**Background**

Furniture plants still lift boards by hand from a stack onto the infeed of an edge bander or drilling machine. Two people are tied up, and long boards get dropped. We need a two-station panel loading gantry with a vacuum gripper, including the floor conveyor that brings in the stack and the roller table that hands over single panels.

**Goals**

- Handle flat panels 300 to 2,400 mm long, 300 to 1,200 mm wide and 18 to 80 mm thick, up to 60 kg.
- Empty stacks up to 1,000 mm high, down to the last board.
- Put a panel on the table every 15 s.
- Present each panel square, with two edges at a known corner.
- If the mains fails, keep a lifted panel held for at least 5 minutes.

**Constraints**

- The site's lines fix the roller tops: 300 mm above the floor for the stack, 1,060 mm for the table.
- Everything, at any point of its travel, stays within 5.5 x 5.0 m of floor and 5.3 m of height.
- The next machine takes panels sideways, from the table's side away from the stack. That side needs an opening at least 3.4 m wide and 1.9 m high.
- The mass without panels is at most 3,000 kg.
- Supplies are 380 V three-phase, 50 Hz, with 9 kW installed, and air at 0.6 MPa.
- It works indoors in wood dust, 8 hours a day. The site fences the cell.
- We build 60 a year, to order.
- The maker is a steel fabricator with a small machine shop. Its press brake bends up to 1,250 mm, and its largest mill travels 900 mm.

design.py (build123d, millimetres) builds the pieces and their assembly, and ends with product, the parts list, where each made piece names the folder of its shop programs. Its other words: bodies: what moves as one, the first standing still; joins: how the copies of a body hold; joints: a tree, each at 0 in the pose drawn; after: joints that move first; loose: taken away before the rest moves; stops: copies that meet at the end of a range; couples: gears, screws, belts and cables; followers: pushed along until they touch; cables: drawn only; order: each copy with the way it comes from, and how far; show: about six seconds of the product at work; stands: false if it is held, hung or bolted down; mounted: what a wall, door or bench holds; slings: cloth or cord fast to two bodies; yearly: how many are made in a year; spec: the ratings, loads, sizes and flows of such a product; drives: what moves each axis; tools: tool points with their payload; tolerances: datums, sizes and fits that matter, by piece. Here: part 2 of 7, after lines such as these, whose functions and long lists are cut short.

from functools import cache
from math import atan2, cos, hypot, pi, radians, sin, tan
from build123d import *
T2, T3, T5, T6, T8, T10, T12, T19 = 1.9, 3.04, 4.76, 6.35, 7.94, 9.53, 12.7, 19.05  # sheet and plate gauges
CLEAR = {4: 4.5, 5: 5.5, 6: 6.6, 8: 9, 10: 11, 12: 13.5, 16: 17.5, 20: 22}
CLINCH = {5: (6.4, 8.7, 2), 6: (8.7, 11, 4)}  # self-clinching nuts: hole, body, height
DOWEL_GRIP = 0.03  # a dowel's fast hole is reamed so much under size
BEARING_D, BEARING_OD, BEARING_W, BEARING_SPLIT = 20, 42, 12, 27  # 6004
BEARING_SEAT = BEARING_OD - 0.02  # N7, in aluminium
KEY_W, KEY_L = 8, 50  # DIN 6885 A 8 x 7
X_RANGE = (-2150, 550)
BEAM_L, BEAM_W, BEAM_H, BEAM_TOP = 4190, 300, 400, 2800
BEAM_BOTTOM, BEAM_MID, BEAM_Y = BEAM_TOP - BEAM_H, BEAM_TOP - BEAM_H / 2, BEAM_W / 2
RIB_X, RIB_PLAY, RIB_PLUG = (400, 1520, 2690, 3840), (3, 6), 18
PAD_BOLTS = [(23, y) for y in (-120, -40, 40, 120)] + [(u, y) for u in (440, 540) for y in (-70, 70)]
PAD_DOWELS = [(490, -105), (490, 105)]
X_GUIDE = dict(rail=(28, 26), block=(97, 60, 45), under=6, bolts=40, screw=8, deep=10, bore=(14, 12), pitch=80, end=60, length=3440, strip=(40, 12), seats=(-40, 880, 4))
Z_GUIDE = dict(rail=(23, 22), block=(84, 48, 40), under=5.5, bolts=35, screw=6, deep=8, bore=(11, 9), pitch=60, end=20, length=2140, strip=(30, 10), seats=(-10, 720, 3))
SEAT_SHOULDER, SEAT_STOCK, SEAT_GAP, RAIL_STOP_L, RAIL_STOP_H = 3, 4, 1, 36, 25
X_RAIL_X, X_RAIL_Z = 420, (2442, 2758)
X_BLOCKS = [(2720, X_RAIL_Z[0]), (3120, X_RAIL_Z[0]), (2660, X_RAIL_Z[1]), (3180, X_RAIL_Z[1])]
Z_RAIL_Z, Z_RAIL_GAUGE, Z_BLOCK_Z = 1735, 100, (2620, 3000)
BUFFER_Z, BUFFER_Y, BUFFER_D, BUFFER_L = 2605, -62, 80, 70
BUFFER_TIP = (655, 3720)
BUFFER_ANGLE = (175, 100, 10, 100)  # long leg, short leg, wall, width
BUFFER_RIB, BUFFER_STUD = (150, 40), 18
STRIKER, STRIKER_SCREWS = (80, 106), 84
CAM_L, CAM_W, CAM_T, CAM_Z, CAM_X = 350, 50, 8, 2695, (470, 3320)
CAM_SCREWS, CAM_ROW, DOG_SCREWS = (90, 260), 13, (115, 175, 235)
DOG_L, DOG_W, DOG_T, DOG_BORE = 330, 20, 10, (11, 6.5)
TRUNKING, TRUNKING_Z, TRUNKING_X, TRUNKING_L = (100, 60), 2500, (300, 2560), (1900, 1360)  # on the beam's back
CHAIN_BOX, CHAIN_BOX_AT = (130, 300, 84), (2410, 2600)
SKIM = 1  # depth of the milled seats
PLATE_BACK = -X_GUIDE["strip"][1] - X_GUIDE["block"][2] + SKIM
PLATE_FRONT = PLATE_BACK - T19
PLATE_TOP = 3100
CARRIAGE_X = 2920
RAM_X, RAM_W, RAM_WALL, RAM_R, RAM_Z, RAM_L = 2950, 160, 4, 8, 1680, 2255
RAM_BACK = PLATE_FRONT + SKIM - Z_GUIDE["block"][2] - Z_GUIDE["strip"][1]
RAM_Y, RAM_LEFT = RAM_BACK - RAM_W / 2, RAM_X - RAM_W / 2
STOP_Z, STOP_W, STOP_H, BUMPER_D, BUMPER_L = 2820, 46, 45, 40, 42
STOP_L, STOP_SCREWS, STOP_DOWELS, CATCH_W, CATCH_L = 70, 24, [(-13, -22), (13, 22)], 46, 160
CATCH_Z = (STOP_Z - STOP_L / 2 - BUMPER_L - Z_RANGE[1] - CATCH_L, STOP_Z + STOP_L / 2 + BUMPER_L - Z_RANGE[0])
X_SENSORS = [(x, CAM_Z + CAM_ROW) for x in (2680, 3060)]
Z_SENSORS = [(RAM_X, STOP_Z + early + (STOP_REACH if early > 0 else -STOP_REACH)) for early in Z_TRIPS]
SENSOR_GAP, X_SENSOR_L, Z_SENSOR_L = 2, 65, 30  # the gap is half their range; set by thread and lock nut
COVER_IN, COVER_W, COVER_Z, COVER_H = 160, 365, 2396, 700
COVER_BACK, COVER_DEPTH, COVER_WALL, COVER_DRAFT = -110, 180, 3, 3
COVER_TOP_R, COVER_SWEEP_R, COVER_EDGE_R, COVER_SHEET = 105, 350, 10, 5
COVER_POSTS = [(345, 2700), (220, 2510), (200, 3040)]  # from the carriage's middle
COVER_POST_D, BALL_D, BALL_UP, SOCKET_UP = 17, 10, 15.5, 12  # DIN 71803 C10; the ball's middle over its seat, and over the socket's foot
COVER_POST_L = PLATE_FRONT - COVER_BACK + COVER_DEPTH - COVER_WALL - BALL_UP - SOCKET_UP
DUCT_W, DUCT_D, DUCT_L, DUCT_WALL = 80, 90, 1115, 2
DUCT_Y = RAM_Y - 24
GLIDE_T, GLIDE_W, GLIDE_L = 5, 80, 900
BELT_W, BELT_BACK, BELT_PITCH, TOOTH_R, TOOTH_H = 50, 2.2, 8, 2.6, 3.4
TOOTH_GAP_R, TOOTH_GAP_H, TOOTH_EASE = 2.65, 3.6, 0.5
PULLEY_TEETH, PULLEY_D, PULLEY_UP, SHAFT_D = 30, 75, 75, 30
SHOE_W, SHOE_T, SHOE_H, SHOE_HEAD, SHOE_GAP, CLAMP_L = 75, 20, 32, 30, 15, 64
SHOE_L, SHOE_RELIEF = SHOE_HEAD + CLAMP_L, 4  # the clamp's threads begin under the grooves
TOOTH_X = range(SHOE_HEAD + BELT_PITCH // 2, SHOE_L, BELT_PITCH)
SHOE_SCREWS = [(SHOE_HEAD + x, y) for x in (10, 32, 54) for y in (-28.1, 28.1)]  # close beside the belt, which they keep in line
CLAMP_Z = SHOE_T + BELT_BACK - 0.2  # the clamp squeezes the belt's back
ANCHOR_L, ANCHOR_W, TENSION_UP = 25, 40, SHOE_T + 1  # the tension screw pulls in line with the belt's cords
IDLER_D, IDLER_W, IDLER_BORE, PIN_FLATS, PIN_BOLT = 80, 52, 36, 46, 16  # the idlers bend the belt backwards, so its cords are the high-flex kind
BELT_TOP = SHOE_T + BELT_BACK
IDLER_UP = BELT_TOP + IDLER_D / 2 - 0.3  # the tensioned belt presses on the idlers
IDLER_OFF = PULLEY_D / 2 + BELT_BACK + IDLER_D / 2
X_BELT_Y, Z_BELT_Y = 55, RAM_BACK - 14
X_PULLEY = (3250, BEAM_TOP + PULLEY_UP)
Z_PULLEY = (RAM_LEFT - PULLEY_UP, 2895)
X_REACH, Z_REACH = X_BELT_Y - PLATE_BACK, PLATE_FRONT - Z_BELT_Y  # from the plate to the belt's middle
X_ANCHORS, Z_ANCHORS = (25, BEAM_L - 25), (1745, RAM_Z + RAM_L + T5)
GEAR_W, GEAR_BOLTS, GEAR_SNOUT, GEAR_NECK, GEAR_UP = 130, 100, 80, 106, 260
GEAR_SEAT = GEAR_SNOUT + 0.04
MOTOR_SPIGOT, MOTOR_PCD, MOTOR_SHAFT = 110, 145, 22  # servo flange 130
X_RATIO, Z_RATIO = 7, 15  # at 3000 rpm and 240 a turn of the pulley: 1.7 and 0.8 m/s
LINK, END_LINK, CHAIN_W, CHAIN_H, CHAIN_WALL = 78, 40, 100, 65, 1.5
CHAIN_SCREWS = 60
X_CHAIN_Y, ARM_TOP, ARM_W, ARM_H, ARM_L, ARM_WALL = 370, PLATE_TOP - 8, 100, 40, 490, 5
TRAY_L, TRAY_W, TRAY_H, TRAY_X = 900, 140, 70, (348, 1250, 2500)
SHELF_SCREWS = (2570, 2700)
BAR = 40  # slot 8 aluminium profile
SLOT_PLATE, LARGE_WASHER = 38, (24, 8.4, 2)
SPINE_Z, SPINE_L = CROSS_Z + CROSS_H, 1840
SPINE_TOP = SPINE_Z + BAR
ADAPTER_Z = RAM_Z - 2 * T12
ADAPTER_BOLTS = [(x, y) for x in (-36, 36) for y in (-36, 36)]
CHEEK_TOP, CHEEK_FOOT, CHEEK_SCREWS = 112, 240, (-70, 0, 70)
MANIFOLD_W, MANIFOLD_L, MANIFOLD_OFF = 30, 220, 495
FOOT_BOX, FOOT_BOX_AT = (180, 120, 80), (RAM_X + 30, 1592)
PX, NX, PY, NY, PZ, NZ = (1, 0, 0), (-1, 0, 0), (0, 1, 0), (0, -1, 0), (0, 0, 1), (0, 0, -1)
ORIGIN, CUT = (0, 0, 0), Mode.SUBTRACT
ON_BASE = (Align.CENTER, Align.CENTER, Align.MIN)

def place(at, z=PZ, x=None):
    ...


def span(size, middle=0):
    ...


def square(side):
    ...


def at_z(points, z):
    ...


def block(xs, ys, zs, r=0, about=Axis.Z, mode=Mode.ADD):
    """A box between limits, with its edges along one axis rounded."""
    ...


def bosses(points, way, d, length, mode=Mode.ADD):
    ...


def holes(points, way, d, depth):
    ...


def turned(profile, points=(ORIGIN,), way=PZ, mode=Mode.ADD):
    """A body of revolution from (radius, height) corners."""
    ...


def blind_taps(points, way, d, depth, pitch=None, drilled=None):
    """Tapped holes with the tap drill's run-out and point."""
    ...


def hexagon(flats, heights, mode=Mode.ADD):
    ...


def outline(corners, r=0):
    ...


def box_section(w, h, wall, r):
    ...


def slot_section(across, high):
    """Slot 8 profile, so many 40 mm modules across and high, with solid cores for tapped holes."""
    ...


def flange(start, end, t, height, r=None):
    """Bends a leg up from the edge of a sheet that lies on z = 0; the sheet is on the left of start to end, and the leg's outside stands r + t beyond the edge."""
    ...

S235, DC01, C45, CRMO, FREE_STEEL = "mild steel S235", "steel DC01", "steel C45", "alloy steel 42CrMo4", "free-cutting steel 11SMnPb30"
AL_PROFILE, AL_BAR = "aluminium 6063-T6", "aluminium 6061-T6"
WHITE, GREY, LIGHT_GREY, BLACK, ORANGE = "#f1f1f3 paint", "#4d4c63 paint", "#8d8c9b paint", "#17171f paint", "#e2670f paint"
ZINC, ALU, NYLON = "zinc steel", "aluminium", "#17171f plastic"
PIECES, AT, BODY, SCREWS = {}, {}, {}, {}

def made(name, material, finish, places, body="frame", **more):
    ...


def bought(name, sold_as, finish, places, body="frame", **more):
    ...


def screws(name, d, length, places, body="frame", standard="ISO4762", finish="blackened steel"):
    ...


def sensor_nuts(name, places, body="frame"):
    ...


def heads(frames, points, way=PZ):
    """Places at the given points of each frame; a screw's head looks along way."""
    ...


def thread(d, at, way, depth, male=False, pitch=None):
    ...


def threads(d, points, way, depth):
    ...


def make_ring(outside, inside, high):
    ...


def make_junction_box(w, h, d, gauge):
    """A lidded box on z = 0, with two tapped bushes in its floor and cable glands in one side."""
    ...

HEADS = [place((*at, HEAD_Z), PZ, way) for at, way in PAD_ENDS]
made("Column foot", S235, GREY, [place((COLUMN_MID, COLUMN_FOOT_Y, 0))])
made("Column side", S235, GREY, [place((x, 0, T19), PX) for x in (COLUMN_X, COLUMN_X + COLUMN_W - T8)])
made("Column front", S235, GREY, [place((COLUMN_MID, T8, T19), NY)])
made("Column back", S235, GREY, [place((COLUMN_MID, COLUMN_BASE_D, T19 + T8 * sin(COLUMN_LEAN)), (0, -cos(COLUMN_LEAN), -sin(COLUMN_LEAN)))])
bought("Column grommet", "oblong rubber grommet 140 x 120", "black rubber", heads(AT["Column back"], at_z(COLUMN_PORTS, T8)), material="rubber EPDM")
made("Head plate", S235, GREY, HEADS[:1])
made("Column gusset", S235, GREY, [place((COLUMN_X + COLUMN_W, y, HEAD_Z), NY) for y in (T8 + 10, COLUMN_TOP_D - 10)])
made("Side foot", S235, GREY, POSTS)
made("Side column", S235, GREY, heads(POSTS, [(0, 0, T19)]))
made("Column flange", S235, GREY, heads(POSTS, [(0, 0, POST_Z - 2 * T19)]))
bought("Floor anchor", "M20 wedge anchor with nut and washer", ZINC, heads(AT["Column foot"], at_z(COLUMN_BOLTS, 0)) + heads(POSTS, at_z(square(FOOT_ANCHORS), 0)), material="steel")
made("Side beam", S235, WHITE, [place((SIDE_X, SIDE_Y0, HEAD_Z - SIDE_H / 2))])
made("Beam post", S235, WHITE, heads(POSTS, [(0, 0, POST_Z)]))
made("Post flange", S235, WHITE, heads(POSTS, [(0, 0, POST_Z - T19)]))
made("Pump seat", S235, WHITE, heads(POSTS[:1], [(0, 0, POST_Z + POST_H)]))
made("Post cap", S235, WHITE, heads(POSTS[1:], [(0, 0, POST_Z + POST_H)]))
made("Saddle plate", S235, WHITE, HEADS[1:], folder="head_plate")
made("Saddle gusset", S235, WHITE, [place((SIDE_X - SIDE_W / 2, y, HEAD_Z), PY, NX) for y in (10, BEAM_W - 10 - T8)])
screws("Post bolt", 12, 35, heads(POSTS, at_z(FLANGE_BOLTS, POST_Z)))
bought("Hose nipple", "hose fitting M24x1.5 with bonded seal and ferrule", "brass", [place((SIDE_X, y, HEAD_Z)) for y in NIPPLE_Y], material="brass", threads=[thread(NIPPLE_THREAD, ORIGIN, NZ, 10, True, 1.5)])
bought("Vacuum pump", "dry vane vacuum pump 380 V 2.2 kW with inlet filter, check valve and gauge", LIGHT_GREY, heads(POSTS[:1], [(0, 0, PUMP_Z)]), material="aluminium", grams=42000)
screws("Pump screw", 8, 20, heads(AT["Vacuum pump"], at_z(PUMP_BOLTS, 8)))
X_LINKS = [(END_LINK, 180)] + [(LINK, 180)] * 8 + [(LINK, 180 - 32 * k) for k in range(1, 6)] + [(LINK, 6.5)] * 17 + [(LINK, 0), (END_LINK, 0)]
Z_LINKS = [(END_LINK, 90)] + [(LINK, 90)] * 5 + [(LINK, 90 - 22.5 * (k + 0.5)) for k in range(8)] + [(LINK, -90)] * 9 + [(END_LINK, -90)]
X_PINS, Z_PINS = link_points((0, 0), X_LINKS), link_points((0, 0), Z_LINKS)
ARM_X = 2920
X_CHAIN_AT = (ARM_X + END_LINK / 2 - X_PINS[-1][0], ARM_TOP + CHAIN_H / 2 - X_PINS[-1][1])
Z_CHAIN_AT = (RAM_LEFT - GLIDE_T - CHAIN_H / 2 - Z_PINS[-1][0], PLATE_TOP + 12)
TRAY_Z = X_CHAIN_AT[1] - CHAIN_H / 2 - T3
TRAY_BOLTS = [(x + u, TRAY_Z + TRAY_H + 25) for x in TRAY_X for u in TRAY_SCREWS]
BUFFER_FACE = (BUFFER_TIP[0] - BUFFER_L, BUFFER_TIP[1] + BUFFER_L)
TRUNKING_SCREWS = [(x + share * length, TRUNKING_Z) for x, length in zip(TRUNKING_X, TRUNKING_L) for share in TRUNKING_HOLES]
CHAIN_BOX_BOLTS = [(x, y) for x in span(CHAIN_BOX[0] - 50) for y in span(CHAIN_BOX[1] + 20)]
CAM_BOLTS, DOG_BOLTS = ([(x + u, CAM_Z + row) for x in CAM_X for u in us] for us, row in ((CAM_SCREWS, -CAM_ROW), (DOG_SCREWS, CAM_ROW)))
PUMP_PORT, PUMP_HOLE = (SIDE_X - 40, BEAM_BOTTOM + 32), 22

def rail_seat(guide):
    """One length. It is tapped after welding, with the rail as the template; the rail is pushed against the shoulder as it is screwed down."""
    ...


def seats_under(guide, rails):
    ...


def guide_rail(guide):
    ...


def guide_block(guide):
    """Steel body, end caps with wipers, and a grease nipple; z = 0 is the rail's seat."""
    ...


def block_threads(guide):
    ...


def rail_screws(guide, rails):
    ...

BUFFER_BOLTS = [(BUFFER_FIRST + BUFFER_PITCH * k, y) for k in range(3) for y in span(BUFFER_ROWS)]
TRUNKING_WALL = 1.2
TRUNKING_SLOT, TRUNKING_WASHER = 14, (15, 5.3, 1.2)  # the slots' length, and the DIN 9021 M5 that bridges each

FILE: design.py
CHAIN_BOX_GLANDS, CHAIN_BOX_PLUGS = ([(CHAIN_BOX[0] / 2 + out, z - CHAIN_BOX_AT[1] + pitch * k, y) for y in ys for k in (-1, 0, 1)]
                                     for out, z, pitch, ys in ((14, TRUNKING_Z, 26, (18, 44)), (50, X_CHAIN_AT[1], 34, (20, 52))))


@cache
def make_chain_box():
    """The lines from the cabinet end at its glands, and the drag chain's own lines plug in above them; +x looks toward the column."""
    w, h, d = CHAIN_BOX
    with BuildPart() as p:
        block(span(w), span(h), (0, d - 14), 8)
        block(span(w - 3), span(h - 3), (d - 14, d - 12), 7)
        block(span(w), span(h), (d - 12, d), 8)
        block(span(w - 26), span(h + 38), (0, 3), 5)
        holes([(x, y, d) for x in span(w - 20) for y in span(h - 20)], NZ, 8, 3)
        holes(at_z(CHAIN_BOX_BOLTS, 0), PZ, CLEAR[5], 3)
        bosses(CHAIN_BOX_GLANDS, NX, 20, 14)
        bosses(CHAIN_BOX_PLUGS, NX, 26, 50)
    return p.part


X_GUIDE_NAME = "linear guide HGH30CA, 3440 rail with two sealed ball blocks"
made("Main beam", S235, WHITE, [place((0, BEAM_Y, BEAM_MID))])
made("Beam rib", S235, WHITE, [place((x, BEAM_Y - RIB_PLAY[0] / 2, BEAM_MID - RIB_PLAY[1] / 2), PX) for x in RIB_X])
made("Beam cap", S235, WHITE, [place((x, BEAM_Y, BEAM_MID), PX) for x in (0, BEAM_L - T8)])
made("Beam pad", S235, WHITE, heads(HEADS, [(0, 0, T19)]))
X_RAILS = [place((X_RAIL_X, -X_GUIDE["strip"][1], z), NY) for z in X_RAIL_Z]
made("X rail seat", S235, WHITE, seats_under(X_GUIDE, X_RAILS))
screws("Beam bolt", 16, 35, heads(HEADS, at_z(PAD_BOLTS, 0), NZ))
bought("Beam dowel", "pull dowel ISO 8735 12 x 35, tapped M6", "steel", heads(HEADS, at_z(PAD_DOWELS, 0)), material="steel")
bought("X rail", X_GUIDE_NAME, "steel", X_RAILS, material="steel", grams=15500)
bought("X block", X_GUIDE_NAME, "steel", [place((x, -X_GUIDE["strip"][1], z), NY) for x, z in X_BLOCKS], "carriage", material="steel", grams=880, threads=block_threads(X_GUIDE))
screws("X rail screw", 8, 25, rail_screws(X_GUIDE, AT["X rail"]))
made("Rail stop", S235, "blackened steel", heads(X_RAILS, [(X_GUIDE["end"] - X_GUIDE["pitch"], 0, 0)]))
screws("Rail stop screw", 8, 35, heads(AT["Rail stop"], [(0, 0, RAIL_STOP_H)]))
made("Buffer bracket", S235, WHITE, [place((x, 0, BUFFER_Z), NY, way) for x, way in zip(BUFFER_FACE, (NX, PX))])
made("Buffer rib", S235, WHITE, heads(AT["Buffer bracket"], [(BUFFER_ANGLE[2], T12 / 2, BUFFER_ANGLE[2])], NY))
screws("Buffer screw", 8, 20, heads(AT["Buffer bracket"], at_z(BUFFER_BOLTS, BUFFER_ANGLE[2])))
bought("Buffer", "conical rubber buffer 80 x 70 with M12 stud", "#2c2c3a rubber", heads(AT["Buffer bracket"], [(0, 0, -BUFFER_Y)], NX), material="rubber NR", threads=[thread(12, ORIGIN, NZ, BUFFER_STUD, True)])
bought("Buffer nut", "ISO4035 M12", ZINC, heads(AT["Buffer bracket"], [(BUFFER_ANGLE[2], 0, -BUFFER_Y)], PX))
made("Cam rail", AL_PROFILE, ALU, [place((x, 0, CAM_Z), NY) for x in CAM_X])
made("Switch dog", S235, ZINC, heads(AT["Cam rail"], [(0, CAM_ROW, CAM_T)]))
screws("Cam rail screw", 6, 16, [place((x, -CAM_T, z), NY) for x, z in CAM_BOLTS])
screws("Dog screw", 6, 20, heads(AT["Switch dog"], [(u, 0, DOG_T - DOG_BORE[1]) for u in DOG_SCREWS]))
made("Chain tray", DC01, WHITE, [place((x, BEAM_W, TRAY_Z)) for x in TRAY_X])
for side, x, length in zip(("Left", "Right"), TRUNKING_X, TRUNKING_L):
    bought(f"{side} trunking", f"cable trunking 100 x 60 x {length}", "#e6e6e9 plastic", [place((x, BEAM_W, TRUNKING_Z), PY)], material="PVC")
    bought(f"{side} trunking lid", f"clip-on lid for trunking 100 x {length}", "#e6e6e9 plastic", AT[f"{side} trunking"], material="PVC")
bought("Trunking washer", "large washer DIN 9021 M5", ZINC, [place((x, BEAM_W + TRUNKING_WALL, z), PY) for x, z in TRUNKING_SCREWS], material="steel")
screws("Trunking screw", 5, 8, heads(AT["Trunking washer"], [(0, 0, TRUNKING_WASHER[2])]), standard="ISO7380", finish=ZINC)
bought("Chain box", "connector box 130 x 300 x 84 with keyed M23 plugs for two motors, two encoders and the bus, and an air coupling", "#b9b9c0 plastic",
       [place((CHAIN_BOX_AT[0], BEAM_W, CHAIN_BOX_AT[1]), PY, NX)], material="PC", grams=2200)
screws("Chain box screw", 5, 10, heads(AT["Chain box"], at_z(CHAIN_BOX_BOLTS, 3)))
bought("Pump grommet", "rubber grommet 22 x 8", "black rubber", [place((PUMP_PORT[0], y, PUMP_PORT[1]), way) for y, way in ((0, NY), (BEAM_W, PY))], material="rubber EPDM")
screws("Tray screw", 8, 12, [place((x, BEAM_W + T3, z), PY) for x, z in TRAY_BOLTS])


# ================================================================ carriage
Z_RAIL_X = span(Z_RAIL_GAUGE, RAM_X)
Z_BLOCKS = [(x, z) for x in Z_RAIL_X for z in Z_BLOCK_Z]
WAIST = (BUFFER_TIP[0] - X_RANGE[0] + T10, BUFFER_TIP[1] - X_RANGE[1] - T10)
POST_POINTS = [(CARRIAGE_X + s * x, z) for s in (-1, 1) for x, z in COVER_POSTS]
X_SEAT_W, Z_SEAT_W, WINDOW = 62, 160, (2645, 2920)
PLATE_Z = BEAM_BOTTOM + 5
X_OMEGA = place((X_PULLEY[0], X_BELT_Y, BEAM_TOP), NY, PX)  # x along the belt, y away from its bed, z toward the plate
Z_OMEGA = place((RAM_LEFT, Z_BELT_Y, Z_PULLEY[1]), PY, NZ)
IDLER_POINTS = [(x, BEAM_TOP + IDLER_UP) for x in span(2 * IDLER_OFF, X_PULLEY[0])] + [(RAM_LEFT - IDLER_UP, z) for z in span(2 * IDLER_OFF, Z_PULLEY[1])]


def around(centres, pattern):
    return [(x + u, z + v) for x, z in centres for u, v in pattern]


def on_plate(points, depth=0):
    """From (x, z) of the machine to the carriage plate, whose z = 0 is its back."""
    return [(x - CARRIAGE_X, z - PLATE_Z, depth) for x, z in points]


@cache
def make_carriage_plate():
    # The buffers enter its waist, and the guide seats are milled in both faces; behind the covers
    low, high = span(120, BUFFER_Z)
    corners = [(2655, PLATE_Z), (3185, PLATE_Z), (3185, low), (WAIST[1], low), (WAIST[1], high), (3370, high), (3370, 2965), (3230, 2965), (3150, PLATE_TOP),
               (2540, PLATE_TOP), (2540, high), (WAIST[0], high), (WAIST[0], low), (2655, low)]
    with BuildPart() as p:
        extrude(outline([c[:2] for c in on_plate(corners)], 6), T19)
        block(span(120, WINDOW[0] - CARRIAGE_X), span(180, WINDOW[1] - PLATE_Z), (0, T19), 25, mode=CUT)
        for z in X_RAIL_Z:
            block(span(1000), span(X_SEAT_W + 1, z - PLATE_Z), (0, SKIM), mode=CUT)
        block(span(Z_SEAT_W, RAM_X - CARRIAGE_X), (0, PLATE_TOP - PLATE_Z), (T19 - SKIM, T19), mode=CUT)
        holes(on_plate([X_PULLEY, Z_PULLEY]), PZ, GEAR_SEAT, T19)
        holes(on_plate(around(X_BLOCKS, square(X_GUIDE["bolts"])) + around([X_PULLEY, Z_PULLEY], square(GEAR_BOLTS))), PZ, CLEAR[8], T19)
        holes(on_plate([(x, STOP_Z) for x in span(STOP_SCREWS, RAM_X)]), PZ, CLEAR[8], T19)
        holes(on_plate(around([(RAM_X, STOP_Z)], STOP_DOWELS)), PZ, 8, T19)
        holes(on_plate(around(Z_BLOCKS, square(Z_GUIDE["bolts"]))), PZ, CLEAR[6], T19)
        holes(on_plate(IDLER_POINTS), PZ, CLEAR[PIN_BOLT], T19)
        holes(on_plate(X_SENSORS + Z_SENSORS), PZ, 12, T19)
        holes(on_plate(POST_POINTS), PZ, 10, T19)
        blind_taps(on_plate([(x, PLATE_TOP) for x in SHELF_SCREWS], T19 / 2), NY, 6, 15)
        for x, way in zip(WAIST, (PX, NX)):
            blind_taps(on_plate([(x, z) for z in span(STRIKER_SCREWS, BUFFER_Z)], T19 / 2), way, 6, 18)
    return p.part


STRIKER_HOLES = [(x, PLATE_BACK - T19 / 2 - BUFFER_Y) for x in span(STRIKER_SCREWS)]


@cache
def make_striker():
    """Gives the buffer a flat face as wide as itself."""
    with BuildPart() as p:
        with BuildSketch():
            RectangleRounded(STRIKER[1], STRIKER[0], 6)
        extrude(amount=T10)
        holes(at_z(STRIKER_HOLES, 0), PZ, CLEAR[6], T10)
    return p.part


@cache
def make_chain_arm():
    with BuildPart() as p:
        extrude(Plane.XZ * box_section(ARM_W, ARM_H, ARM_WALL, 2 * ARM_WALL), -ARM_L)
        holes([(0, y, ARM_H / 2) for y in span(CHAIN_SCREWS, X_CHAIN_Y - PLATE_BACK)], NZ, 5, ARM_WALL)
    return p.part


SHELF_X = Z_CHAIN_AT[0] + CHAIN_H / 2
SHELF_BOX, SHELF_BOX_AT, SHELF_BOX_BOLTS = (110, 80, 95), (2665, -135), (-35, 35)


@cache
def make_chain_shelf():
    """Lies on the plate's top edge, and carries the Z chain's fixed end and the carriage's junction box."""
    front, back = DUCT_Y - CHAIN_W / 2 - PLATE_BACK, 0
    with BuildPart() as p:
        extrude(outline([(2 * T3, front), (45, front), (150, -125), (2722 - SHELF_X, -125), (2722 - SHELF_X, back), (60, back), (2 * T3, front + CHAIN_W)]), T3)
        flange((2 * T3, front + CHAIN_W), (2 * T3, front), T3, Z_CHAIN_AT[1] + END_LINK - PLATE_TOP)
        holes([(x - SHELF_X, -T19 / 2, 0) for x in SHELF_SCREWS], PZ, CLEAR[6], T3)
        holes([(SHELF_BOX_AT[0] + x - SHELF_X, SHELF_BOX_AT[1] - PLATE_BACK, 0) for x in SHELF_BOX_BOLTS], PZ, CLEAR[5], T3)
        holes([(0, y, Z_CHAIN_AT[1] + END_LINK / 2 - PLATE_TOP) for y in span(CHAIN_SCREWS, DUCT_Y - PLATE_BACK)], PX, CLINCH[5][0], T3)
    return p.part


BUMPER_UP = 25


@cache
def make_ram_stop():
    """Two dowels, in holes reamed together with the carriage plate, take the bumper's 14 kN, and the screws its moment. For work on the belt, the ram is set down on it."""
    with BuildPart() as p:
        block(span(STOP_W), span(STOP_L), (0, STOP_H))
        blind_taps([(x, 0, 0) for x in span(STOP_SCREWS)], PZ, 8, 15)
        holes(at_z(STOP_DOWELS, 0), PZ, 8 - DOWEL_GRIP, STOP_H)
        for s, way in ((1, NY), (-1, PY)):
            blind_taps([(0, s * STOP_L / 2, BUMPER_UP)], way, 8, 14)
    return p.part


@cache
def make_bumper():
    r = BUMPER_D / 2
    with BuildPart() as p:
        turned([(0, -12), (4, -12), (4, 0), (r - 4, 0), (r, 0.3 * BUMPER_L), (r, 0.7 * BUMPER_L), (r - 4, BUMPER_L), (7, BUMPER_L), (7, 10), (0, 10)])
        hexagon(6, (5, 10), CUT)
    return p.part


def cover_body(inset=0, extra=0):
    """extra lengthens it past that side for the forming tool."""
    with BuildPart() as p:
        with BuildSketch() as s:
            with Locations((inset - COVER_W, inset)):
                Rectangle(COVER_W - inset + 80, COVER_H - 2 * inset, align=Align.MIN)
            left = s.vertices().group_by(Axis.X)[0].sort_by(Axis.Y)
            fillet(left[0], COVER_SWEEP_R - inset)
            fillet(s.vertices().group_by(Axis.X)[0].sort_by(Axis.Y)[-1], COVER_TOP_R - inset)
        extrude(amount=COVER_DEPTH - inset, taper=COVER_DRAFT)
        rim = p.edges().group_by(Axis.Z)[-1].sort_by(Axis.X)[:-1]
        fillet(rim, COVER_EDGE_R - inset)
        split(bisect_by=Plane.YZ.offset(extra), keep=Keep.BOTTOM)
    return p.part


NOTCH_X, NOTCH_W = X_PULLEY[0] - CARRIAGE_X - COVER_IN, GEAR_NECK + 14
NOTCH_DEPTH = COVER_BACK - PLATE_FRONT + GEAR_W / 2 + GEAR_NECK / 2 + 4


COVER_PORT_X, COVER_PORT_W, COVER_PORT_DEPTH, COVER_PORT_IN = 2450, 56, 110, 50  # under the Z chain's fixed end, and open to the rim: the cover comes off past the lines
COVER_PORT_AT = COVER_PORT_X - CARRIAGE_X + COVER_IN


@cache
def cover_shell():
    with BuildPart() as p:
        add(cover_body())
        add(cover_body(COVER_WALL, 10), mode=CUT)
    return p.part


@cache
def make_left_cover():
    with BuildPart() as p:
        add(cover_shell())
        block(span(COVER_PORT_W, COVER_PORT_AT), (COVER_H - COVER_PORT_IN, COVER_H), (0, COVER_PORT_DEPTH), mode=CUT)
    return p.part


@cache
def make_right_cover():
    with BuildPart() as p:
        add(cover_shell())
        mirror(about=Plane.YZ, mode=Mode.REPLACE)
        block(span(NOTCH_W, NOTCH_X), (COVER_H - 30, COVER_H), (0, NOTCH_DEPTH), mode=CUT)  # the X reducer's neck passes here
    return p.part


POST_STUD, POST_TAP, BALL_THREAD, LOCK_WASHER = 16, 14, 12, (13.5, 8.7, 2.5)


@cache
def make_ball_stud():
    with BuildPart() as p:
        turned([(0, -BALL_THREAD), (3, -BALL_THREAD), (3, 0), (3, BALL_UP), (0, BALL_UP)])
        hexagon(11, (0, 3))
        with Locations((0, 0, BALL_UP)):
            Sphere(BALL_D / 2)
    return p.part


@cache
def make_ball_socket():
    """Bonded inside a cover, whose face it leaves plain; its four fingers snap over a ball stud."""
    r, mouth = BALL_D / 2, SOCKET_UP + 4.5
    with BuildPart() as p:
        turned([(0, 0), (18, 0), (18, 2), (r + 1.8, 2), (r + 1.8, mouth), (r + 0.6, mouth), (r - 0.4, mouth - 1.8), (r - 0.4, SOCKET_UP), (r - 1, SOCKET_UP), (r - 1, 3), (0, 3)])
        with Locations((0, 0, SOCKET_UP)):
            Sphere(r + 0.03, mode=CUT)
        with Locations((0, 0, 3)):
            for turn in (45, 135):
                Box(20, 1.2, mouth, rotation=(0, 0, turn), align=ON_BASE, mode=CUT)
    return p.part


@cache
def make_cover_post():
    with BuildPart() as p:
        hexagon(COVER_POST_D, (0, COVER_POST_L))
        turned([(0, -POST_STUD), (4, -POST_STUD), (5, 1 - POST_STUD), (5, -4), (3.8, -3), (3.8, 0), (0, 0)])
        blind_taps([(0, 0, COVER_POST_L)], NZ, 6, POST_TAP)
    return p.part


made("Carriage plate", S235, WHITE, [place((CARRIAGE_X, PLATE_BACK, PLATE_Z), NY)], "carriage",
     threads=threads(10, on_plate(POST_POINTS), PZ, T19) + [thread(12, at, PZ, T19, pitch=1) for at in on_plate(X_SENSORS + Z_SENSORS)])
PLATE = AT["Carriage plate"]
made("Chain arm", S235, WHITE, [place((ARM_X, PLATE_BACK, ARM_TOP - ARM_H / 2))], "carriage")
made("Striker", S235, ZINC, [place((x, BUFFER_Y, BUFFER_Z), way, up) for x, way, up in zip(WAIST, (NX, PX), (PZ, NZ))], "carriage")
screws("Striker screw", 6, 25, heads(AT["Striker"], at_z(STRIKER_HOLES, T10)), "carriage", "ISO7380", ZINC)
bought("X block washer", "wedge lock washer pair M8", ZINC, heads(PLATE, on_plate(around(X_BLOCKS, square(X_GUIDE["bolts"])), T19)), "carriage", material="steel")
screws("X block screw", 8, 30, heads(AT["X block washer"], [(0, 0, LOCK_WASHER[2])]), "carriage")
screws("Z block screw", 6, 25, heads(PLATE, on_plate(around(Z_BLOCKS, square(Z_GUIDE["bolts"]))), NZ), "carriage")
made("Ram stop", S235, ZINC, heads(PLATE, on_plate([(RAM_X, STOP_Z)], T19 - SKIM)), "carriage")

screws("Ram stop screw", 8, 30, heads(PLATE, on_plate([(x, STOP_Z) for x in span(STOP_SCREWS, RAM_X)]), NZ), "carriage")
bought("Ram stop dowel", "ISO2338 8x24", "steel", heads(AT["Ram stop"], at_z(STOP_DOWELS, -12)), "carriage")
bought("Bumper", "elastomer profile damper 40 x 42, 16 stroke, 115 J, with M8 screw", "black rubber", [AT["Ram stop"][0] * place((0, s * STOP_L / 2, BUMPER_UP), way) for s, way in ((-1, NY), (1, PY))], "carriage",
       material="TPE", threads=[thread(8, ORIGIN, NZ, 12, True)])
SWITCH_NAME = "inductive limit switch M12x1, 4 mm range, 24 V PNP, normally closed"
bought("X limit switch", SWITCH_NAME + ", long", "nickel", [place((x, -CAM_T - DOG_T - SENSOR_GAP, z), PY) for x, z in X_SENSORS], "carriage", material="brass", threads=[thread(12, ORIGIN, NZ, X_SENSOR_L, True, 1)])
bought("Z limit switch", SWITCH_NAME, "nickel", [place((x, RAM_BACK + STOP_H + SENSOR_GAP, z), NY) for x, z in Z_SENSORS], "carriage", material="brass", threads=[thread(12, ORIGIN, NZ, Z_SENSOR_L, True, 1)])
sensor_nuts("Switch nut", heads(PLATE, on_plate(X_SENSORS, T19)) + heads(PLATE, on_plate(Z_SENSORS), NZ), "carriage")
made("Chain shelf", DC01, WHITE, [place((SHELF_X, PLATE_BACK, PLATE_TOP))], "carriage")
screws("Shelf screw", 6, 16, [place((x, PLATE_BACK - T19 / 2, PLATE_TOP + T3)) for x in SHELF_SCREWS], "carriage")
bought("Carriage box", "remote I/O box 24 V, 8 inputs, 110 x 80 x 95", "#b9b9c0 plastic", [place((*SHELF_BOX_AT, PLATE_TOP + T3), PZ, NX)], "carriage", material="PC", grams=450,
       threads=threads(5, [(x, 0, 0) for x in SHELF_BOX_BOLTS], PZ, 12))
screws("Carriage box screw", 5, 12, heads(AT["Carriage box"], [(x, 0, -T3) for x in SHELF_BOX_BOLTS], NZ), "carriage", "ISO7380")
made("Cover post", FREE_STEEL, ZINC, heads(PLATE, on_plate(POST_POINTS, T19)), "carriage", threads=[thread(10, (0, 0, -3), NZ, POST_STUD - 3, True)])
made("Left cover", "ABS", "#f1f1f3 plastic", [place((CARRIAGE_X - COVER_IN, COVER_BACK, COVER_Z), NY)], "carriage")
made("Right cover", "ABS", "#f1f1f3 plastic", [place((CARRIAGE_X + COVER_IN, COVER_BACK, COVER_Z), NY)], "carriage")
bought("Ball stud", "ball stud DIN 71803 C10, M6", ZINC, heads(AT["Cover post"], [(0, 0, COVER_POST_L)]), "carriage", material="steel", threads=[thread(6, ORIGIN, NZ, BALL_THREAD, True)])
bought("Ball socket", "snap socket for a 10 mm ball stud, with bonding foot", NYLON, heads(AT["Ball stud"], [(0, 0, BALL_UP + SOCKET_UP)], NZ), "carriage", material="PA6")


# ================================================================ omega drives
PULLEY_HALF, PULLEY_HUB = BELT_W / 2 + 4, 42  # from the belt's middle to the flange's outside, and to the hub's end
SET_SCREW_AT = 35.5
KEY_DEPTH, KEY_OUT = 4, 3
MOTOR_BOLTS = square(MOTOR_PCD * sin(pi / 4))
HUB_R, HUB_SCREW_AT = 22, 25
X_SOCKETS, Z_SOCKETS = [(98, y, 63) for y in span(44)], [(x, 118, 58) for x in span(52)]  # power, and encoder


def reducer_case(reach, side):
    """The output points along +z from the mounting face, and the motor stands along +y."""
    middle = -GEAR_W / 2
    with BuildPart() as p:
        block(span(GEAR_W), span(GEAR_W), (-GEAR_W, 0), 8)
        turned([(0, 0), (GEAR_SNOUT / 2, 0), (GEAR_SNOUT / 2, T19 + reach - PULLEY_HUB - 4), (GEAR_SNOUT / 2 - 2, T19 + reach - PULLEY_HUB - 2), (0, T19 + reach - PULLEY_HUB - 2)])
        bosses([(0, 0, -GEAR_W)], NZ, 100, 4)
        bosses([(0, GEAR_W / 2, middle)], PY, GEAR_NECK, GEAR_UP - GEAR_W / 2 - 14)
        block(span(GEAR_W), (GEAR_UP - 14, GEAR_UP), (-GEAR_W, 0), 10, Axis.Y)
        holes([(0, 0, 10 - GEAR_W)], PZ, SHAFT_D + 0.1, 400)
        turned([(0, 0), (12.1, 0), (12.1, GEAR_UP - 70), (HUB_R + 1, GEAR_UP - 70), (HUB_R + 1, GEAR_UP - 5), (MOTOR_SPIGOT / 2 + 0.02, GEAR_UP - 5), (MOTOR_SPIGOT / 2 + 0.02, GEAR_UP), (0, GEAR_UP)], [(0, 0, middle)], PY, CUT)
        holes([(0, GEAR_UP - HUB_SCREW_AT, middle)], (side, 0, 0), 10, GEAR_W)  # the key's way to the hub screw
        holes(at_z(square(GEAR_BOLTS), 0), NZ, 8, 20)
        holes([(x, GEAR_UP, middle + z) for x, z in MOTOR_BOLTS], NY, 8, 14)
    return p.part


def reducer_shaft(reach):
    end = T19 + reach + PULLEY_HALF
    with BuildPart() as p:
        turned([(0, 10.1 - GEAR_W), (SHAFT_D / 2, 10.1 - GEAR_W), (SHAFT_D / 2, end - 1), (SHAFT_D / 2 - 1, end), (0, end)])
        block(span(KEY_W), (SHAFT_D / 2 - KEY_DEPTH, SHAFT_D), span(KEY_L, T19 + reach), KEY_W / 2 - 0.1, Axis.Y, CUT)
    return p.part


@cache
def make_x_reducer():
    return reducer_case(X_REACH, -1)


@cache
def make_z_reducer():
    return reducer_case(Z_REACH, 1)


@cache
def make_x_reducer_shaft():
    return reducer_shaft(X_REACH)


@cache
def make_z_reducer_shaft():
    return reducer_shaft(Z_REACH)


@cache
def make_reducer_input():
    """The input shaft with its keyed hub; z = 0 is the motor's face."""
    with BuildPart() as p:
        turned([(0, SHAFT_D / 2 + 0.1 - GEAR_UP), (12, SHAFT_D / 2 + 0.1 - GEAR_UP), (12, -69.9), (HUB_R, -69.9), (HUB_R, -8), (0, -8)])
        holes([(0, 0, -HUB_SCREW_AT)], PX, 6, HUB_R)
        holes([ORIGIN], NZ, MOTOR_SHAFT, 56)
        block(span(6), (0, MOTOR_SHAFT / 2 + 2.8), (-56, 0), mode=CUT)
    return p.part


def motor_flange():
    block(span(GEAR_W), span(GEAR_W), (0, 20), 10)
    bosses([ORIGIN], NZ, MOTOR_SPIGOT, 4)


def motor_bores():
    holes([(0, 0, -4)], PZ, MOTOR_SHAFT + 0.1, 204.1)
    holes(at_z(MOTOR_BOLTS, 0), PZ, CLEAR[8], 20)


def fins(d, heights, count):
    with Locations((0, 0, heights[0])):
        with PolarLocations(d / 2 - 8, count):
            Box(16, 5, heights[1] - heights[0], align=ON_BASE)


@cache
def make_x_motor():
    with BuildPart() as p:
        motor_flange()
        turned([(0, 20), (64, 20), (64, 62), (66, 64), (66, 193), (82, 195), (82, 265), (0, 265)])
        fins(156, (64, 195), 24)
        block((60, 120), span(90), (85, 190), 6, Axis.X)
        bosses(X_SOCKETS, PZ, 24, 22)
        motor_bores()
    return p.part


@cache
def make_x_motor_fan():
    with BuildPart() as p:
        turned([(0, 0), (84, 0), (84, 112), (76, 122), (62, 122), (62, 117), (0, 117)])
        turned([(0, 0), (9, 0), (9, 12), (17, 14), (17, 36), (10, 42), (0, 42)], [(-42, 10, 117)])
    return p.part


@cache
def make_z_motor():
    with BuildPart() as p:
        motor_flange()
        turned([(0, 20), (64, 20), (64, 66), (86, 72), (86, 210), (0, 210)])
        fins(196, (72, 210), 28)
        block(span(110), (80, 140), (80, 195), 6, Axis.Y)
        bosses(Z_SOCKETS, PZ, 24, 22)
        motor_bores()
    return p.part


@cache
def make_z_motor_fan():
    with BuildPart() as p:
        turned([(0, 0), (99, 0), (99, 60), (94, 64), (94, 160), (84, 172), (70, 172), (70, 167), (0, 167)])
    return p.part


@cache
def make_motor_shaft():
    with BuildPart() as p:
        turned([(0, -55), (MOTOR_SHAFT / 2 - 1, -55), (MOTOR_SHAFT / 2, -54), (MOTOR_SHAFT / 2, 200), (0, 200)])
        block(span(6), (0, MOTOR_SHAFT / 2 + 2.5), (-50, -10))
    return p.part


@cache
def make_pulley():
    """HTD 8M; z = 0 is the belt's middle."""
    inner = PULLEY_HALF - 2
    with BuildPart() as p:
        with BuildSketch(Plane.XY.offset(-inner)):
            Circle(PULLEY_D / 2)
            with PolarLocations(PULLEY_D / 2 - 1, PULLEY_TEETH):
                Circle(TOOTH_R, mode=CUT)
        extrude(amount=2 * inner)
        bosses([(0, 0, -PULLEY_HALF), (0, 0, inner)], PZ, PULLEY_D + 6, 2)
        bosses([(0, 0, PULLEY_HALF)], PZ, 58, PULLEY_HUB - PULLEY_HALF)
        holes([(0, 0, -PULLEY_HALF)], PZ, SHAFT_D, 100)
        block(span(KEY_W), (0, SHAFT_D / 2 + KEY_OUT + 0.3), (-PULLEY_HALF, PULLEY_HUB), mode=CUT)
        holes([(0, 0, SET_SCREW_AT)], PX, 8, 30)
    return p.part


@cache
def make_key():
    with BuildPart() as p:
        block(span(KEY_W), (SHAFT_D / 2 - KEY_DEPTH, SHAFT_D / 2 + KEY_OUT), span(KEY_L), KEY_W / 2 - 0.1, Axis.Y)
    return p.part


IDLER_PROFILE = [(IDLER_BORE / 2, BEARING_W), (BEARING_SEAT / 2, BEARING_W), (BEARING_SEAT / 2, 0.5), (BEARING_SEAT / 2 + 0.5, 0), (IDLER_D / 2 - 1, 0), (IDLER_D / 2, 1)]


@cache
def make_idler():
    with BuildPart() as p:
        turned([(r, z - IDLER_W / 2) for r, z in IDLER_PROFILE] + [(r, IDLER_W / 2 - z) for r, z in reversed(IDLER_PROFILE)])
    return p.part


PIN_BOLT_TAP, PIN_COLLAR, PIN_COLLAR_L, PIN_TAP = 20, 26, 5, 18
PIN_SEAT_L, WASHER_T = IDLER_W + 0.1, LARGE_WASHER[2]
PIN_END = PIN_SEAT_L - IDLER_W / 2


def idler_pin(reach):
    """Turned from hexagon bar; z = 0 is its foot on the plate. An M16 screw at 80 kN keeps the foot shut under the belt's 360 N m."""
    r, seat, end = BEARING_D / 2, reach - IDLER_W / 2, reach + PIN_END
    with BuildPart() as p:
        hexagon(PIN_FLATS, (0, seat - PIN_COLLAR_L))
        turned([(0, seat - PIN_COLLAR_L), (PIN_COLLAR / 2, seat - PIN_COLLAR_L), (PIN_COLLAR / 2, seat), (r, seat), (r, end - 1), (r - 1, end), (0, end)])
        blind_taps([(0, 0, end)], NZ, 8, PIN_TAP)
        blind_taps([ORIGIN], PZ, PIN_BOLT, PIN_BOLT_TAP)
    return p.part


@cache
def make_x_idler_pin():
    return idler_pin(X_REACH)


@cache
def make_z_idler_pin():
    return idler_pin(Z_REACH)


def make_large_washer():
    return make_ring(*LARGE_WASHER)


@cache
def make_belt_wrap():
    # The belt is one length. The stretch round the idlers and the pulley travels with them, so it is a copy of its own, without teeth
    r, floor = PULLEY_D / 2, BELT_TOP + 0.2
    with BuildPart() as p:
        with BuildSketch(Plane.XY.offset(-BELT_W / 2)):
            with Locations((0, PULLEY_UP)):
                Circle(r + BELT_BACK)
            with Locations((0, floor)):
                Rectangle(2 * IDLER_OFF, IDLER_UP - floor, align=(Align.CENTER, Align.MIN))
                Rectangle(2 * (r + BELT_BACK), PULLEY_UP - floor, align=(Align.CENTER, Align.MIN))
            with Locations((-IDLER_OFF, IDLER_UP), (IDLER_OFF, IDLER_UP)):
                Circle(IDLER_D / 2, mode=CUT)
            add(wrap_inside(), mode=CUT)
        extrude(amount=BELT_W)
    return p.part


def wrap_inside():
    with BuildSketch() as s:
        Rectangle(2 * IDLER_OFF, IDLER_UP, align=(Align.CENTER, Align.MIN))
        with Locations((-IDLER_OFF, IDLER_UP), (IDLER_OFF, IDLER_UP)):
            Circle(IDLER_D / 2 + BELT_BACK, mode=CUT)
        with Locations((0, IDLER_UP)):
            Rectangle(PULLEY_D, PULLEY_UP - IDLER_UP, align=(Align.CENTER, Align.MIN))
        with Locations((0, PULLEY_UP)):
            Circle(PULLEY_D / 2)
    return s.sketch


def belt_teeth(middles, r, depth, ease=0):
    """The round HTD 8M form, hanging from the shoe's bed."""
    with BuildSketch(Plane.XZ) as s:
        with Locations(*[(x, SHOE_T - depth + r) for x in middles]):
            Circle(r)
            Rectangle(2 * r, depth - r, align=(Align.CENTER, Align.MIN))
            if ease:
                Polygon((-r, depth - r - ease), (r, depth - r - ease), (r + ease, depth - r), (-r - ease, depth - r), align=None)
    return s.sketch


def belt_run(anchors):
    # The stretch from clamp to clamp; it runs on under the wrap, and has teeth in the shoes only
    start, end = ANCHOR_L + SHOE_GAP, anchors[1] - anchors[0] - ANCHOR_L - SHOE_GAP
    with BuildPart() as p:
        block((start + SHOE_HEAD + 1, end - SHOE_HEAD - 1), span(BELT_W), (SHOE_T, BELT_TOP))
        block((start + SHOE_L + 2, end - SHOE_L - 2), span(BELT_W), (SHOE_T - TOOTH_H, SHOE_T))
        extrude(belt_teeth([middle for x in TOOTH_X for middle in (start + x, end - x)], TOOTH_R, TOOTH_H), BELT_W / 2, both=True)
    return p.part


@cache
def make_x_belt():
    return belt_run(X_ANCHORS)


@cache
def make_z_belt():
    return belt_run(Z_ANCHORS)


@cache
def make_belt_anchor():
    with BuildPart() as p:
        block((0, ANCHOR_L), span(ANCHOR_W), (0, SHOE_H))
        holes([(0, 0, TENSION_UP)], PX, CLEAR[8], ANCHOR_L)
    return p.part


@cache
def make_belt_shoe():
    """The tension screw draws it toward the anchor; its grooves run right across, in the belt's HTD 8M form with eased mouths."""
    with BuildPart() as p:
        block((0, SHOE_L), span(SHOE_W), (0, SHOE_T))
        block((0, SHOE_HEAD), span(SHOE_W), (SHOE_T, SHOE_H))
        extrude(belt_teeth(TOOTH_X, TOOTH_GAP_R, TOOTH_GAP_H, TOOTH_EASE), SHOE_W, both=True, mode=CUT)
        holes(at_z(SHOE_SCREWS, 0), PZ, 6, SHOE_T)
        holes(at_z(SHOE_SCREWS, SHOE_T), NZ, CLEAR[6], SHOE_RELIEF)
        blind_taps([(0, 0, TENSION_UP)], PX, 8, 22)
    return p.part


@cache
def make_belt_clamp():
    with BuildPart() as p:
        with BuildSketch():
            with Locations((SHOE_HEAD + CLAMP_L / 2, 0)):
                RectangleRounded(CLAMP_L - 1, SHOE_W + 2, 4)
        extrude(amount=T8)
        holes(at_z(SHOE_SCREWS, 0), PZ, CLEAR[6], T8)
    return p.part


def drive_parts(axis, omega, reach, reducer, anchors, bed, ratio, motor, motor_grams, fan_z, motor_finish):
    """Lists what both axes have alike."""
    gear = f"right-angle bevel planetary reducer {ratio}:1, size 130, with output bearings and lip seals"
    belt = f"timing belt HTD 8M x 50, high-flex steel cord for 8 kN working load, open length for {axis}"
    top = reducer * place((0, GEAR_UP, -GEAR_W / 2), PY, PX if axis == "Z" else NX)
    pulley, wheels = omega * Pos(0, PULLEY_UP), [omega * Pos(x, IDLER_UP) for x in (-IDLER_OFF, IDLER_OFF)]
    idlers, rings = [f"{axis} idler {k}" for k in (1, 2)], [(0, 0, -IDLER_W / 2), (0, 0, IDLER_W / 2 - BEARING_W)]
    keyed = reducer * place((0, 0, T19 + reach), NZ, NX)
    bought(f"{axis} reducer", gear, "#a9a9b2 paint", [reducer], "carriage", material="aluminium", grams=11000,
           threads=threads(8, at_z(square(GEAR_BOLTS), 0), NZ, 20) + threads(8, [(x, GEAR_UP, z - GEAR_W / 2) for x, z in MOTOR_BOLTS], NY, 14))
    bought(f"{axis} reducer shaft", gear, "steel", [reducer], f"{axis} pulley", material="steel")
    bought(f"{axis} reducer input", gear, "steel", [top], f"{axis} rotor", material="steel", threads=[thread(6, (HUB_R, 0, -HUB_SCREW_AT), NX, HUB_R - MOTOR_SHAFT / 2)])
    screws(f"{axis} hub screw", 6, 10, heads([top], [(MOTOR_SHAFT / 2 + 10, 0, -HUB_SCREW_AT)], PX), f"{axis} rotor", "ISO4026")
    screws(f"{axis} reducer screw", 8, 35, heads([reducer], at_z(square(GEAR_BOLTS), T19)), "carriage")
    bought(f"{axis} motor", motor, motor_finish, [top], "carriage", material="aluminium", grams=motor_grams)
    bought(f"{axis} motor fan", motor, "#2450a8 paint", [top * Pos(0, 0, fan_z)], "carriage", material="aluminium", grams=2500)
    bought(f"{axis} motor shaft", motor, "steel", [top], f"{axis} rotor", material="steel")
    screws(f"{axis} motor screw", 8, 30, heads([top], at_z(MOTOR_BOLTS, 20)), "carriage")
    bought(f"{axis} pulley", f"timing pulley {PULLEY_TEETH}-8M-50, bore 30 with keyway", "steel", [keyed], f"{axis} pulley", material="steel", threads=[thread(8, (29, 0, SET_SCREW_AT), NX, 14)])
    bought(f"{axis} key", "parallel key DIN 6885 A 8x7x50", "steel", [keyed], f"{axis} pulley", material="steel")
    screws(f"{axis} pulley screw", 8, 12, heads([keyed], [(SHAFT_D / 2 + 12, 0, SET_SCREW_AT)], PX), f"{axis} pulley", "ISO4026")
    made(f"{axis} idler pin", CRMO, "blackened steel", heads(wheels, [(0, 0, reach)], NZ), "carriage")
    screws(f"{axis} pin bolt", PIN_BOLT, 35, heads(wheels, [(0, 0, reach + T19)]), "carriage", "ISO4017")
    made(f"{axis} idler", AL_BAR, ALU, wheels, idlers, folder="idler")
    bought(f"{axis} bearing inner", "BEARING 6004", "steel", heads(wheels, rings), "carriage")
    bought(f"{axis} bearing outer", "BEARING 6004", "steel", heads(wheels, rings), [b for b in idlers for _ in rings])
    bought(f"{axis} pin washer", "large washer DIN 9021 M8", ZINC, heads(wheels, [(0, 0, -PIN_END)], NZ), "carriage", material="steel")
    screws(f"{axis} pin screw", 8, 16, heads(wheels, [(0, 0, -PIN_END - WASHER_T)], NZ), "carriage", "ISO7380")
    bought(f"{axis} belt", belt, "#d9d9dc plastic", anchors[:1], bed, material="TPU")
    bought(f"{axis} belt wrap", belt, "#d9d9dc plastic", [omega], "carriage", material="TPU")
    shoes = heads(anchors, [(ANCHOR_L + SHOE_GAP, 0, 0)])
    made(f"{axis} belt anchor", S235, WHITE, anchors, bed, folder="belt_anchor")
    made(f"{axis} belt shoe", AL_BAR, ALU, shoes, bed, folder="belt_shoe", threads=[thread(8, (0, 0, TENSION_UP), PX, 22)])
    made(f"{axis} belt clamp", S235, ZINC, heads(shoes, [(0, 0, CLAMP_Z)]), bed, folder="belt_clamp")
    screws(f"{axis} clamp screw", 6, 25, heads(shoes, at_z(SHOE_SCREWS, CLAMP_Z + T8)), bed)
    screws(f"{axis} tension screw", 8, 55, heads(anchors, [(0, 0, TENSION_UP)], NX), bed)
    bought(f"{axis} tension nut", "ISO4032 M8", ZINC, heads(shoes, [(0, 0, TENSION_UP)], NX), bed)
    return top, pulley, wheels


X_MOTOR, X_WHEEL, X_IDLERS = drive_parts(
    "X", X_OMEGA, X_REACH, place((X_PULLEY[0], PLATE_FRONT, X_PULLEY[1]), PY, NX), [place((x, X_BELT_Y, BEAM_TOP), PZ, way) for x, way in zip(X_ANCHORS, (PX, NX))], "frame", X_RATIO,
    "servo motor 380 V 2 kW, 3000 rpm, 6.4 Nm, with 16 Nm spring-applied brake, 17-bit multi-turn encoder and fan", 12500, 265, "#b4b4bc paint")
Z_MOTOR, Z_WHEEL, Z_IDLERS = drive_parts(
    "Z", Z_OMEGA, Z_REACH, place((Z_PULLEY[0], PLATE_BACK, Z_PULLEY[1]), NY, PX), [place((RAM_LEFT, Z_BELT_Y, z), NX, way) for z, way in zip(Z_ANCHORS, (PZ, NZ))], "ram", Z_RATIO,
    "servo motor 380 V 3 kW, 3000 rpm, 9.5 Nm, with 16 Nm spring-applied brake, 17-bit multi-turn encoder and fan", 15500, 210, "#1c3c8c paint")


# ================================================================ drag chains
def band(points, offsets):
    """The strip between two offsets to the left of a line of pins."""
    ways = [(Vector(*b) - Vector(*a)).normalized() for a, b in zip(points, points[1:])]
    lefts = [Vector(-w.Y, w.X) for w in ways]
    mitres = [lefts[0], *((a + b) / (1 + a.dot(b)) for a, b in zip(lefts, lefts[1:])), lefts[-1]]
    sides = [[tuple(Vector(*p) + m * o)[:2] for p, m in zip(points, mitres)] for o in offsets]
    return outline(sides[0] + sides[1][::-1])


def drag_chain(pins, links, floors):
    """Side bands, lids and two end brackets; floors: the side (+1 left, -1 right) on which each end is screwed down."""
    half = CHAIN_H / 2
    frames = [Location((*p, 0), heading) for p, (_, heading) in zip(pins, links)]
    with BuildPart() as p:
        with BuildSketch() as side:
            add(band(pins, (half, -half)))
            with Locations(*pins[1:-1]):
                Circle(9, mode=CUT)
            with Locations(*[f * Pos(0, s * half) for f in frames[1:] for s in (1, -1)]):
                Rectangle(3, 24, mode=CUT)
        cheek = extrude(side.sketch, CHAIN_WALL, mode=Mode.PRIVATE)
        lids = [Solid.make_box(LINK - 2 * gap, CHAIN_WALL, CHAIN_W).moved(f * Pos(gap, y, -CHAIN_W / 2)) for f in frames[1:-1] for y, gap in ((half - CHAIN_WALL, 3), (-half, 12))]
        ends = [Solid.make_box(END_LINK - 4, CHAIN_WALL, CHAIN_W).moved(f * Pos(2, s * (half - CHAIN_WALL / 2) - CHAIN_WALL / 2, -CHAIN_W / 2)) for f, s in zip((frames[0], frames[-1]), floors)]
        add([cheek.moved(Pos(0, 0, z)) for z in (-CHAIN_W / 2, CHAIN_W / 2 - CHAIN_WALL)] + lids + ends)
        with Locations(*chain_screws(pins, links, floors)):
            Cylinder(CLEAR[5] / 2, 3 * CHAIN_WALL, mode=CUT)
    return p.part


def chain_screws(pins, links, floors):
    ends = [Location((*pins[k - (k < 0)], 0), links[k][1]) for k in (0, -1)]
    return [f * place((END_LINK / 2, s * (CHAIN_H / 2 - CHAIN_WALL), z), (0, -s, 0)) for f, s in zip(ends, floors) for z in span(CHAIN_SCREWS)]


X_CHAIN, Z_CHAIN = (X_PINS, X_LINKS, (1, -1)), (Z_PINS, Z_LINKS, (-1, 1))


@cache
def make_x_chain():
    return drag_chain(*X_CHAIN)


@cache
def make_z_chain():
    return drag_chain(*Z_CHAIN)


bought("X chain", "drag chain 65 x 100, R140, 31 links with end brackets", NYLON, [place((X_CHAIN_AT[0], X_CHAIN_Y, X_CHAIN_AT[1]), NY)], material="PA6", flexible=True)
bought("Z chain", "drag chain 65 x 100, R200, 22 links with end brackets", NYLON, [place((Z_CHAIN_AT[0], DUCT_Y, Z_CHAIN_AT[1]), NY)], "carriage", material="PA6", flexible=True)
screws("X chain screw", 5, 8, [AT["X chain"][0] * s for s in chain_screws(*X_CHAIN)], ["frame"] * 2 + ["carriage"] * 2)
screws("Z chain screw", 5, 8, [AT["Z chain"][0] * s for s in chain_screws(*Z_CHAIN)], ["carriage"] * 2 + ["ram"] * 2)
bought("Chain nut", "CLINCH M5", ZINC, heads(AT["X chain screw"][:2] + AT["Z chain screw"][:2], [(0, 0, -CHAIN_WALL - T3)], NZ), ["frame"] * 2 + ["carriage"] * 2)


# ================================================================ ram
RAM_TOP = RAM_Z + RAM_L
GLIDE_Z = Z_CHAIN_AT[1] + Z_PINS[-1][1]


@cache
def make_ram():
    with BuildPart() as p:
        extrude(box_section(RAM_W, RAM_W, RAM_WALL, RAM_R), RAM_L)
        holes([(55, -RAM_W / 2, RAM_L - 75)], PY, 22, RAM_WALL)  # for the lifting hook
        holes([(-RAM_W / 2, y, GLIDE_Z + END_LINK / 2 - RAM_Z) for y in span(CHAIN_SCREWS, DUCT_Y - RAM_Y)], PX, CLEAR[6], RAM_WALL)  # behind the chain pad
    return p.part


@cache
def make_ram_cap():
    with BuildPart() as p:
        with BuildSketch():
            RectangleRounded(RAM_W, RAM_W, RAM_R)
        extrude(amount=T5)
    return p.part

@cache
def make_ram_flange():
    """The gripper's face: four M12 screws and two 8 mm dowels."""
    with BuildPart() as p:
        with BuildSketch():
            RectangleRounded(RAM_W, RAM_W, RAM_R)
        extrude(amount=T12)
        holes(at_z(ADAPTER_BOLTS, 0), PZ, 12, T12)
        holes(at_z(ADAPTER_DOWELS, 0), PZ, ADAPTER_DOWEL_D - DOWEL_GRIP, T12)
    return p.part


@cache
def make_adapter_dowel():
    with BuildPart() as p:
        turned([(0, 0), (3.3, 0), (4, 1.5), (4, 22.5), (3.3, 24), (0, 24)])
    return p.part


@cache
def make_z_rail_seat():
    return rail_seat(Z_GUIDE)


@cache
def make_z_rail():
    return guide_rail(Z_GUIDE)


@cache
def make_z_block():
    return guide_block(Z_GUIDE)


@cache
def make_ram_catch():
    with BuildPart() as p:
        block(span(CATCH_W), span(STOP_H), (0, CATCH_L))
    return p.part


@cache
def make_cable_duct():
    with BuildPart() as p:
        extrude(box_section(DUCT_W, DUCT_D, DUCT_WALL, 2 * DUCT_WALL), DUCT_L)
    return p.part


@cache
def make_glide_strip():
    with BuildPart() as p:
        with BuildSketch():
            RectangleRounded(GLIDE_L, GLIDE_W, 3, align=(Align.MIN, Align.CENTER))
        extrude(amount=GLIDE_T)
    return p.part


@cache
def make_chain_pad():
    with BuildPart() as p:
        block((0, END_LINK), span(GLIDE_W), (0, GLIDE_T))
        holes([(END_LINK / 2, y, 0) for y in span(CHAIN_SCREWS)], PZ, 5, GLIDE_T)
    return p.part


ADAPTER_DOWELS, ADAPTER_DOWEL_D = [(-40, 0), (40, 0)], 8
DOWEL_SLOT_L, DOWEL_SLOT_W = 2, ADAPTER_DOWEL_D + 0.04  # between its centres, and across
Z_GUIDE_NAME = "linear guide HGH25CA, 2140 rail with two sealed ball blocks"
made("Ram", S235, WHITE, [place((RAM_X, RAM_Y, RAM_Z))], "ram")
made("Ram cap", S235, WHITE, [place((RAM_X, RAM_Y, RAM_TOP))], "ram")
made("Ram flange", S235, WHITE, [place((RAM_X, RAM_Y, RAM_Z - T12))], "ram")
Z_RAILS = [place((x, RAM_BACK + Z_GUIDE["strip"][1], Z_RAIL_Z), PY, PZ) for x in Z_RAIL_X]
made("Z rail seat", S235, WHITE, seats_under(Z_GUIDE, Z_RAILS), "ram")
made("Ram catch", S235, WHITE, [place((RAM_X, RAM_BACK + STOP_H / 2, z)) for z in CATCH_Z], "ram")
made("Cable duct", S235, WHITE, [place((RAM_LEFT - DUCT_W / 2, DUCT_Y, RAM_Z))], "ram")
made("Chain pad", S235, WHITE, [place((RAM_LEFT, DUCT_Y, GLIDE_Z), NX, PZ)], "ram")
made("Glide strip", "rubber NBR", "#2a2a33 rubber", heads(AT["Chain pad"], [(END_LINK + 5, 0, 0)]), "ram")
bought("Z rail", Z_GUIDE_NAME, "steel", Z_RAILS, "ram", material="steel", grams=6900)
bought("Z block", Z_GUIDE_NAME, "steel", [place((x, RAM_BACK + Z_GUIDE["strip"][1], z), PY, PZ) for x, z in Z_BLOCKS], "carriage", material="steel", grams=510, threads=block_threads(Z_GUIDE))
screws("Z rail screw", 6, 22, rail_screws(Z_GUIDE, AT["Z rail"]), "ram")


# ================================================================ gripper
CHEEK_H, CHEEK_X = ADAPTER_Z - SPINE_Z, 1.5 * BAR + 0.5  # the spine's round edges lead it in, and the screws draw the cheeks shut on it
WEB_H, WEB_Y = 160, RAM_Y - CHEEK_TOP / 2
FOOT_BOX_BOLTS, PLUG_MOUTH = (-65, 5), (-FOOT_BOX[0] / 2 - 50, -64, 38)
MANIFOLDS = [place((RAM_X + x, RAM_Y + s * MANIFOLD_OFF, SPINE_TOP), PZ, (0, s, 0)) for x in (-BAR, BAR) for s in (-1, 1)]
FILTER_BOLTS = span(120)


@cache
def make_adapter_plate():
    """The first dowel locates it in a reamed hole; the second only clocks it, in a slot that points at the first."""
    with BuildPart() as p:
        with BuildSketch():
            RectangleRounded(RAM_W, RAM_W, RAM_R)
            with Locations(ADAPTER_DOWELS[1]):
                SlotCenterToCenter(DOWEL_SLOT_L, DOWEL_SLOT_W, mode=CUT)
        extrude(amount=T12)
        holes(at_z(ADAPTER_BOLTS, 0), PZ, CLEAR[12], T12)
        holes(at_z(ADAPTER_DOWELS[:1], 0), PZ, ADAPTER_DOWEL_D, T12)
    return p.part


@cache
def make_adapter_cheek():
    half = [(CHEEK_FOOT / 2, 0), (CHEEK_FOOT / 2, BAR + 10), (CHEEK_TOP / 2, CHEEK_H - WEB_H - 10), (CHEEK_TOP / 2, CHEEK_H)]
    with BuildPart() as p:
        extrude(outline(half + [(-x, y) for x, y in reversed(half)]), T8)
        holes([(x, BAR / 2, 0) for x in CHEEK_SCREWS], PZ, CLEAR[8], T8)
    return p.part


@cache
def make_adapter_web():
    with BuildPart() as p:
        with BuildSketch():
            Rectangle(2 * (CHEEK_X + T8), WEB_H, align=(Align.CENTER, Align.MAX))
        extrude(amount=T8)
        holes([(FOOT_BOX_AT[0] - RAM_X + x, FOOT_BOX_AT[1] - ADAPTER_Z, 0) for x in FOOT_BOX_BOLTS], PZ, CLEAR[5], T8)
    return p.part


@cache
def make_gripper_box():
    """The remote I/O box, with the keyed plug of the ram's cable on its left."""
    with BuildPart() as p:
        add(make_junction_box(*FOOT_BOX, FOOT_BOX_BOLTS))
        block((-FOOT_BOX[0] / 2 - 18, -FOOT_BOX[0] / 2), span(100), (14, 62), 4, Axis.X)
        block((-FOOT_BOX[0] / 2 - 75, -FOOT_BOX[0] / 2 - 18), span(92), (17, 59), 6, Axis.X)
        bosses([PLUG_MOUTH], PY, 28, 18)
    return p.part


def profile_along_y(across, high, length):
    extrude(Plane.XZ * slot_section(across, high), length / 2, both=True)
